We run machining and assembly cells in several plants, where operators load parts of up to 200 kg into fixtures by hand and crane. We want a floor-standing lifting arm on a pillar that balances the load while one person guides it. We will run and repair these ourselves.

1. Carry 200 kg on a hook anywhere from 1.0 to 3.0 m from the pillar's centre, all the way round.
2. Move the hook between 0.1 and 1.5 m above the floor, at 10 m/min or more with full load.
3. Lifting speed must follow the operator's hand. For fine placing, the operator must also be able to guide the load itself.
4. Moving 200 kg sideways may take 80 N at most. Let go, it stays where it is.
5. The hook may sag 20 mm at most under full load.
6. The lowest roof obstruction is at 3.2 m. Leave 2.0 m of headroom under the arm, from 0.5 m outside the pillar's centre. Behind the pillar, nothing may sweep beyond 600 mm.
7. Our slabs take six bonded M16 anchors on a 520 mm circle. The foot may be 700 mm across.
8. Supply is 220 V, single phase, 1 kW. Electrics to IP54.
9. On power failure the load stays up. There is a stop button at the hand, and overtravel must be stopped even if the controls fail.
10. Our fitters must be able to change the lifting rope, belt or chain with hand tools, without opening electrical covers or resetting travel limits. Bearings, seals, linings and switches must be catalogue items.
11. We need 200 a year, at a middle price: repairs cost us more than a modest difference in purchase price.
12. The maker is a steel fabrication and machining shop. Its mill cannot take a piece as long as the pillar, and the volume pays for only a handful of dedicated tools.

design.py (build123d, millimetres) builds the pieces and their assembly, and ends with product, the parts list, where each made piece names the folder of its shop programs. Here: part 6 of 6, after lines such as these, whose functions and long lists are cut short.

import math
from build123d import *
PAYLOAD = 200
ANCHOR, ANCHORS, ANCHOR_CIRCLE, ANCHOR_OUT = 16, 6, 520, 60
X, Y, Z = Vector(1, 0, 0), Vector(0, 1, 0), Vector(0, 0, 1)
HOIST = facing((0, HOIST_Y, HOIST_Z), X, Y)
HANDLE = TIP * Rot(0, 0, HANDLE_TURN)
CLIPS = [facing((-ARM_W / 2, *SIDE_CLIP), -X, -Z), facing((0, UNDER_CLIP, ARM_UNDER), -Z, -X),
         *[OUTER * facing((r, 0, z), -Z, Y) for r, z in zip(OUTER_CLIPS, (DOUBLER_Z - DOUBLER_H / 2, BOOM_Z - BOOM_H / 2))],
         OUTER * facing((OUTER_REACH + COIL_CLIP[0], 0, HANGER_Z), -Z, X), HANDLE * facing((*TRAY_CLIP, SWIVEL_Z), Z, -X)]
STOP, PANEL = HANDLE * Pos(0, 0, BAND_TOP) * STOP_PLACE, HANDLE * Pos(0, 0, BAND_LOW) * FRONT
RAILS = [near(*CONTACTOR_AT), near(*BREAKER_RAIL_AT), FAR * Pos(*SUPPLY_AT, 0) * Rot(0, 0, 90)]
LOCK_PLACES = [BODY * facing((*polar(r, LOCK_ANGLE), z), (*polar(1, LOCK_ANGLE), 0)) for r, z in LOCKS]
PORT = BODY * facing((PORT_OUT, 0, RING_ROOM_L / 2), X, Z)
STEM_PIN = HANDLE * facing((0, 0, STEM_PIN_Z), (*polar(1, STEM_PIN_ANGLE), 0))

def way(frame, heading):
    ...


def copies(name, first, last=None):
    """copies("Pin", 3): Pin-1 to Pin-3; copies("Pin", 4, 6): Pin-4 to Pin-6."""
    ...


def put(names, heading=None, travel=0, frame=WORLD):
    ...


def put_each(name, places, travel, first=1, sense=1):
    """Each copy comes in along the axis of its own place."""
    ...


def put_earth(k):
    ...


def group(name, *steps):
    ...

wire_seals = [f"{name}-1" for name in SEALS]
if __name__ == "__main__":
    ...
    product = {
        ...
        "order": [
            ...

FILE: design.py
            group("hoist", put("Gear plate-1"), put("@reducer", Z, 90, HOIST), put(copies("Reducer screw", 4), -Z, 70, HOIST),
                  put(["Motor stator-1", "Motor rotor-1"], Z, 60, HOIST), put(copies("Motor screw", 4), Z, 160, HOIST),
                  put("@drum", -Z, 70, HOIST), put("Drum screw-1", X, 110, HOIST),
                  put(["Slack switch-1", "Slack switch rod-1"], -Z, 260, HOIST), put(copies("Slack switch screw", 2), -Z, 40, HOIST), put(copies("Rope keeper", 2), -Z, 260, HOIST),
                  group("housing", put("Hoist housing-1"), put(copies("Dowel", 2), -Z, 30, HOIST), put(copies("Dowel", 3, 4), Z, 30, HOIST)),
                  put("@housing", -Z, 270, HOIST), put(copies("Frame screw seal", 5, 8), Z, 20, HOIST), put(copies("Frame screw", 5, 8), Z, 50, HOIST),
                  put("Bearing plate-1", -Z, 90, HOIST), put(copies("Frame screw seal", 4), -Z, 20, HOIST), put(copies("Frame screw", 4), -Z, 50, HOIST),
                  put(wire_seals[:3], -Z, 20, HOIST), put(wire_seals[3:], Z, 20, HOIST),
                  group("lead screw", put("Limit nut-1"), put(["Lead screw-1", "Lead screw nut-1"], -Z, 160, HOIST), put(copies("Limit nut screw", 2), -Z, 30, HOIST)),
                  put("@lead screw", -Z, 40, HOIST), put("Journal pin-1", X, 30, HOIST),  # the nut is set for the bare drum, and runs out as the rope is wound on
                  group("limit switches", put("Limit bracket-1"), *[put([f"Low switch case-{k}", f"Low switch lever-{k}"], Z, 40) for k in (1, 2)], put(copies("Low switch screw", 2), Z, 40), put(copies("Switch nut", 2), -Z, 20),
                        put(["Limit switch case-1", "Limit switch plunger-1"], -Z, 40), put(copies("Switch screw", 2), -Z, 40), put(copies("Switch nut", 3, 4), Z, 20)),
                  put("@limit switches", -Z, 40), put(copies("Bracket screw", 2), -Z, 170, HOIST),
                  put(copies("Standoff", 4), -Z, 30, HOIST), put("Control board-1", -Z, 30, HOIST), put(copies("Board screw", 4), -Z, 30, HOIST), *put_earth(1), *put_earth(4),
                  *put_each("Rail", RAILS, 20), put(copies("Rail screw", 4), -Z, 30, HOIST), put(copies("Rail screw", 5, 6), Z, 30, HOIST),
                  put("Power supply-1", Z, 40, HOIST), put("Servo drive-1", -Z, 80, HOIST), put(copies("Drive screw", 2), -Z, 150, HOIST), *put_earth(5),
                  put(copies("Wall screw", 2), -Y, 20), put("Lug screw-1", -Z, 20, HOIST),
                  put(["Braking resistor-1", "Encoder gland-1", "Socket-2"], -Y, 40), put(copies("Resistor screw", 8), -Y, 30), put("Plug-2", -Y, 30), put("Plug boot-2", -Y, 20), put(["Mains gland-2", "Socket-1"], Y, 30),
                  put("Cover gasket-2", Z, 290, HOIST), put(copies("Cover spacer", 5, 8), Z, 20, HOIST), put("Motor cover-1", Z, 290, HOIST), put(copies("Cover screw", 5, 8), Z, 310, HOIST)),
            put("@hoist", -Y, 80),
            put(copies("Hoist screw", 4), Y, 70), put("Plug-1", Y, 60), put("Plug boot-1", Y, 20),
            put(["Contactor-1", "Breaker-1", "Safety relay-1"], -Z, 120, HOIST),  # the mains riser is connected here; the wires are laid between the steps
            put("Cover gasket-1", -Z, 160, HOIST), put(copies("Cover spacer", 4), -Z, 20, HOIST), put("Drive cover-1", -Z, 160, HOIST), put(copies("Cover screw", 4), -Z, 220, HOIST),

            group("cap", put("Head cap-1"), put(copies("Shell insert", 2), -Z, 20), put(["Stop button body-1", "Stop button head-1"], Z, 40, STOP),
                  {"put": ["Stop button nut-1"], "path": [[round(26 * v, 2) for v in way(STOP, -Z)], [0, 0, -50]]}),
            group("band", put("Head band-1"), put(copies("Push button", 4), Z, 30, PANEL), put(copies("Push button nut", 4), -Z, 20, PANEL), put("Display pane-1", Z, 20, PANEL)),
            group("stem", put("Swivel stem-1"), put("Wire bush-1", -Z, 20), put("Jam nut-1", -Z, 30)),
            group("grip", put("Grip-1"), put("Ball bush-1", -Z, 70), put("Grip magnet-1", Z, 30), put("Magnet clip-1", Z, 20)),
            group("swivel", put("Swivel body-1"), put("Swivel bush-1", Z, 60), put(["Slip ring stator-1", "Slip ring rotor-1"], -Z, 40), put("Coil tray-1", -Z, 20), put(copies("Tray screw", 3), -Z, 20),
                  put("Cable clip-6", Z, 20), put("Coil clip screw-2", Z, 20), put("Coil clip nut-2", -Z, 20), put("Lock screw-1", Z, 20, LOCK_PLACES[0])),
            group("handle",  # the load cell's joints are locked in the open; shells and swivel follow, and the swivel lifts off again once its castle nut is out
                  put("Handle core-1"), put("Spring seat-1", Z, 90), put("Grip spring-1", Z, 90), put("Spring seat-2", Z, 60), put("Core circlip-1", Z, 60),
                  put("@grip", -Z, 210), put("Grip ring-1", Z, 60), put("Grip screw-1", Y, 30, HANDLE), put("Jam nut-2", Z, 30),
                  put("Load cell-1", Z, 30), put("Cell pin-2", Y, 40, HANDLE), put("@stem", Z, 30), put("Cell pin-1", Y, 40, HANDLE),
                  put("@cap", Z, 150), put(copies("Stem screw", 3), Z, 80), put(copies("Shell spacer", 2), -Z, 100),
                  put("@swivel", Z, 80), put(["Thrust housing washer-1", "Thrust shaft washer-1"], Z, 50), put("Stem nut-1", Z, 40), put("Stem pin-1", Z, 45, STEM_PIN),
                  group("board", put("Handle board-1"), put("Display-1", -Y, 20, HANDLE)),
                  put("@board", -Z, 100), put("@band", -Z, 280), put("Light pipe-1", Z, 20, PANEL),
                  group("cup", put("Head cup-1"), put(["Hall sensor-1", "Beam sensor-1"], Z, 50)), put("@cup", -Z, 220), put(copies("Shell screw", 2), -Z, 50),
                  put("Grip guide-1", -Z, 50), put(["Hook swivel-1", "Hook-1"], -Z, 30), put("Hook pin-1", Y, 60, HANDLE),
                  put(["Rope button-1", "Rope ferrule-2"], Z, 30), put("Swivel cap-1", Z, 40), put("Lock screw-2", Z, 20, LOCK_PLACES[1])),
            # The rope goes ferrule first through the swivel's cap and the fairlead, over the sheave, between the rollers and into the drum's keyhole; the hoist then winds it on
            put("@handle", -Z, 100),
            put("Coil plug-1", Z, 20, PORT), put("Rope buffer-1", X, 80), put("Hatch-1", Z, 20), put(copies("Hatch screw", 4), Z, 20),
            *put_each("Cable clip", CLIPS[:4], 20), *put_each("Clip screw", CLIPS[:4], 20), put("Plug-3", -Z, 30), put("Plug boot-3", -Z, 20),
        ],
        "show": [
            {"move": {"grip": -12, "drum": 1100}, "seconds": 2},
            {"move": {"grip": 12, "drum": 150, "hook swivel": 90}, "seconds": 1.8},
            {"move": {"grip": 0, "shoulder": 70, "elbow": -120, "handle swivel": 60}, "seconds": 2},
            {"move": {"grip": -12, "drum": 900}, "seconds": 1.4},
            {"move": {"grip": 0, "drum": 0, "shoulder": 0, "elbow": 0, "handle swivel": 0, "hook swivel": 0}, "seconds": 2},
        ],
        "carries": [{"on": ["Hook-1"], "newtons": round(9.81 * PAYLOAD)}],
        "stands": False,
        "mounted": ["Base plate-1", *copies("Anchor rod", ANCHORS)],  # the rods are bonded into the slab; only their ends above it are drawn
        # IP54 is still to be tested for the rooms under the hoist's covers; the drum's room is open at the rope slot, and the handle's shells only lap
        "spec": {"grams": 320000, "volts": 220, "watts": 1000, "ip": 54},
    }
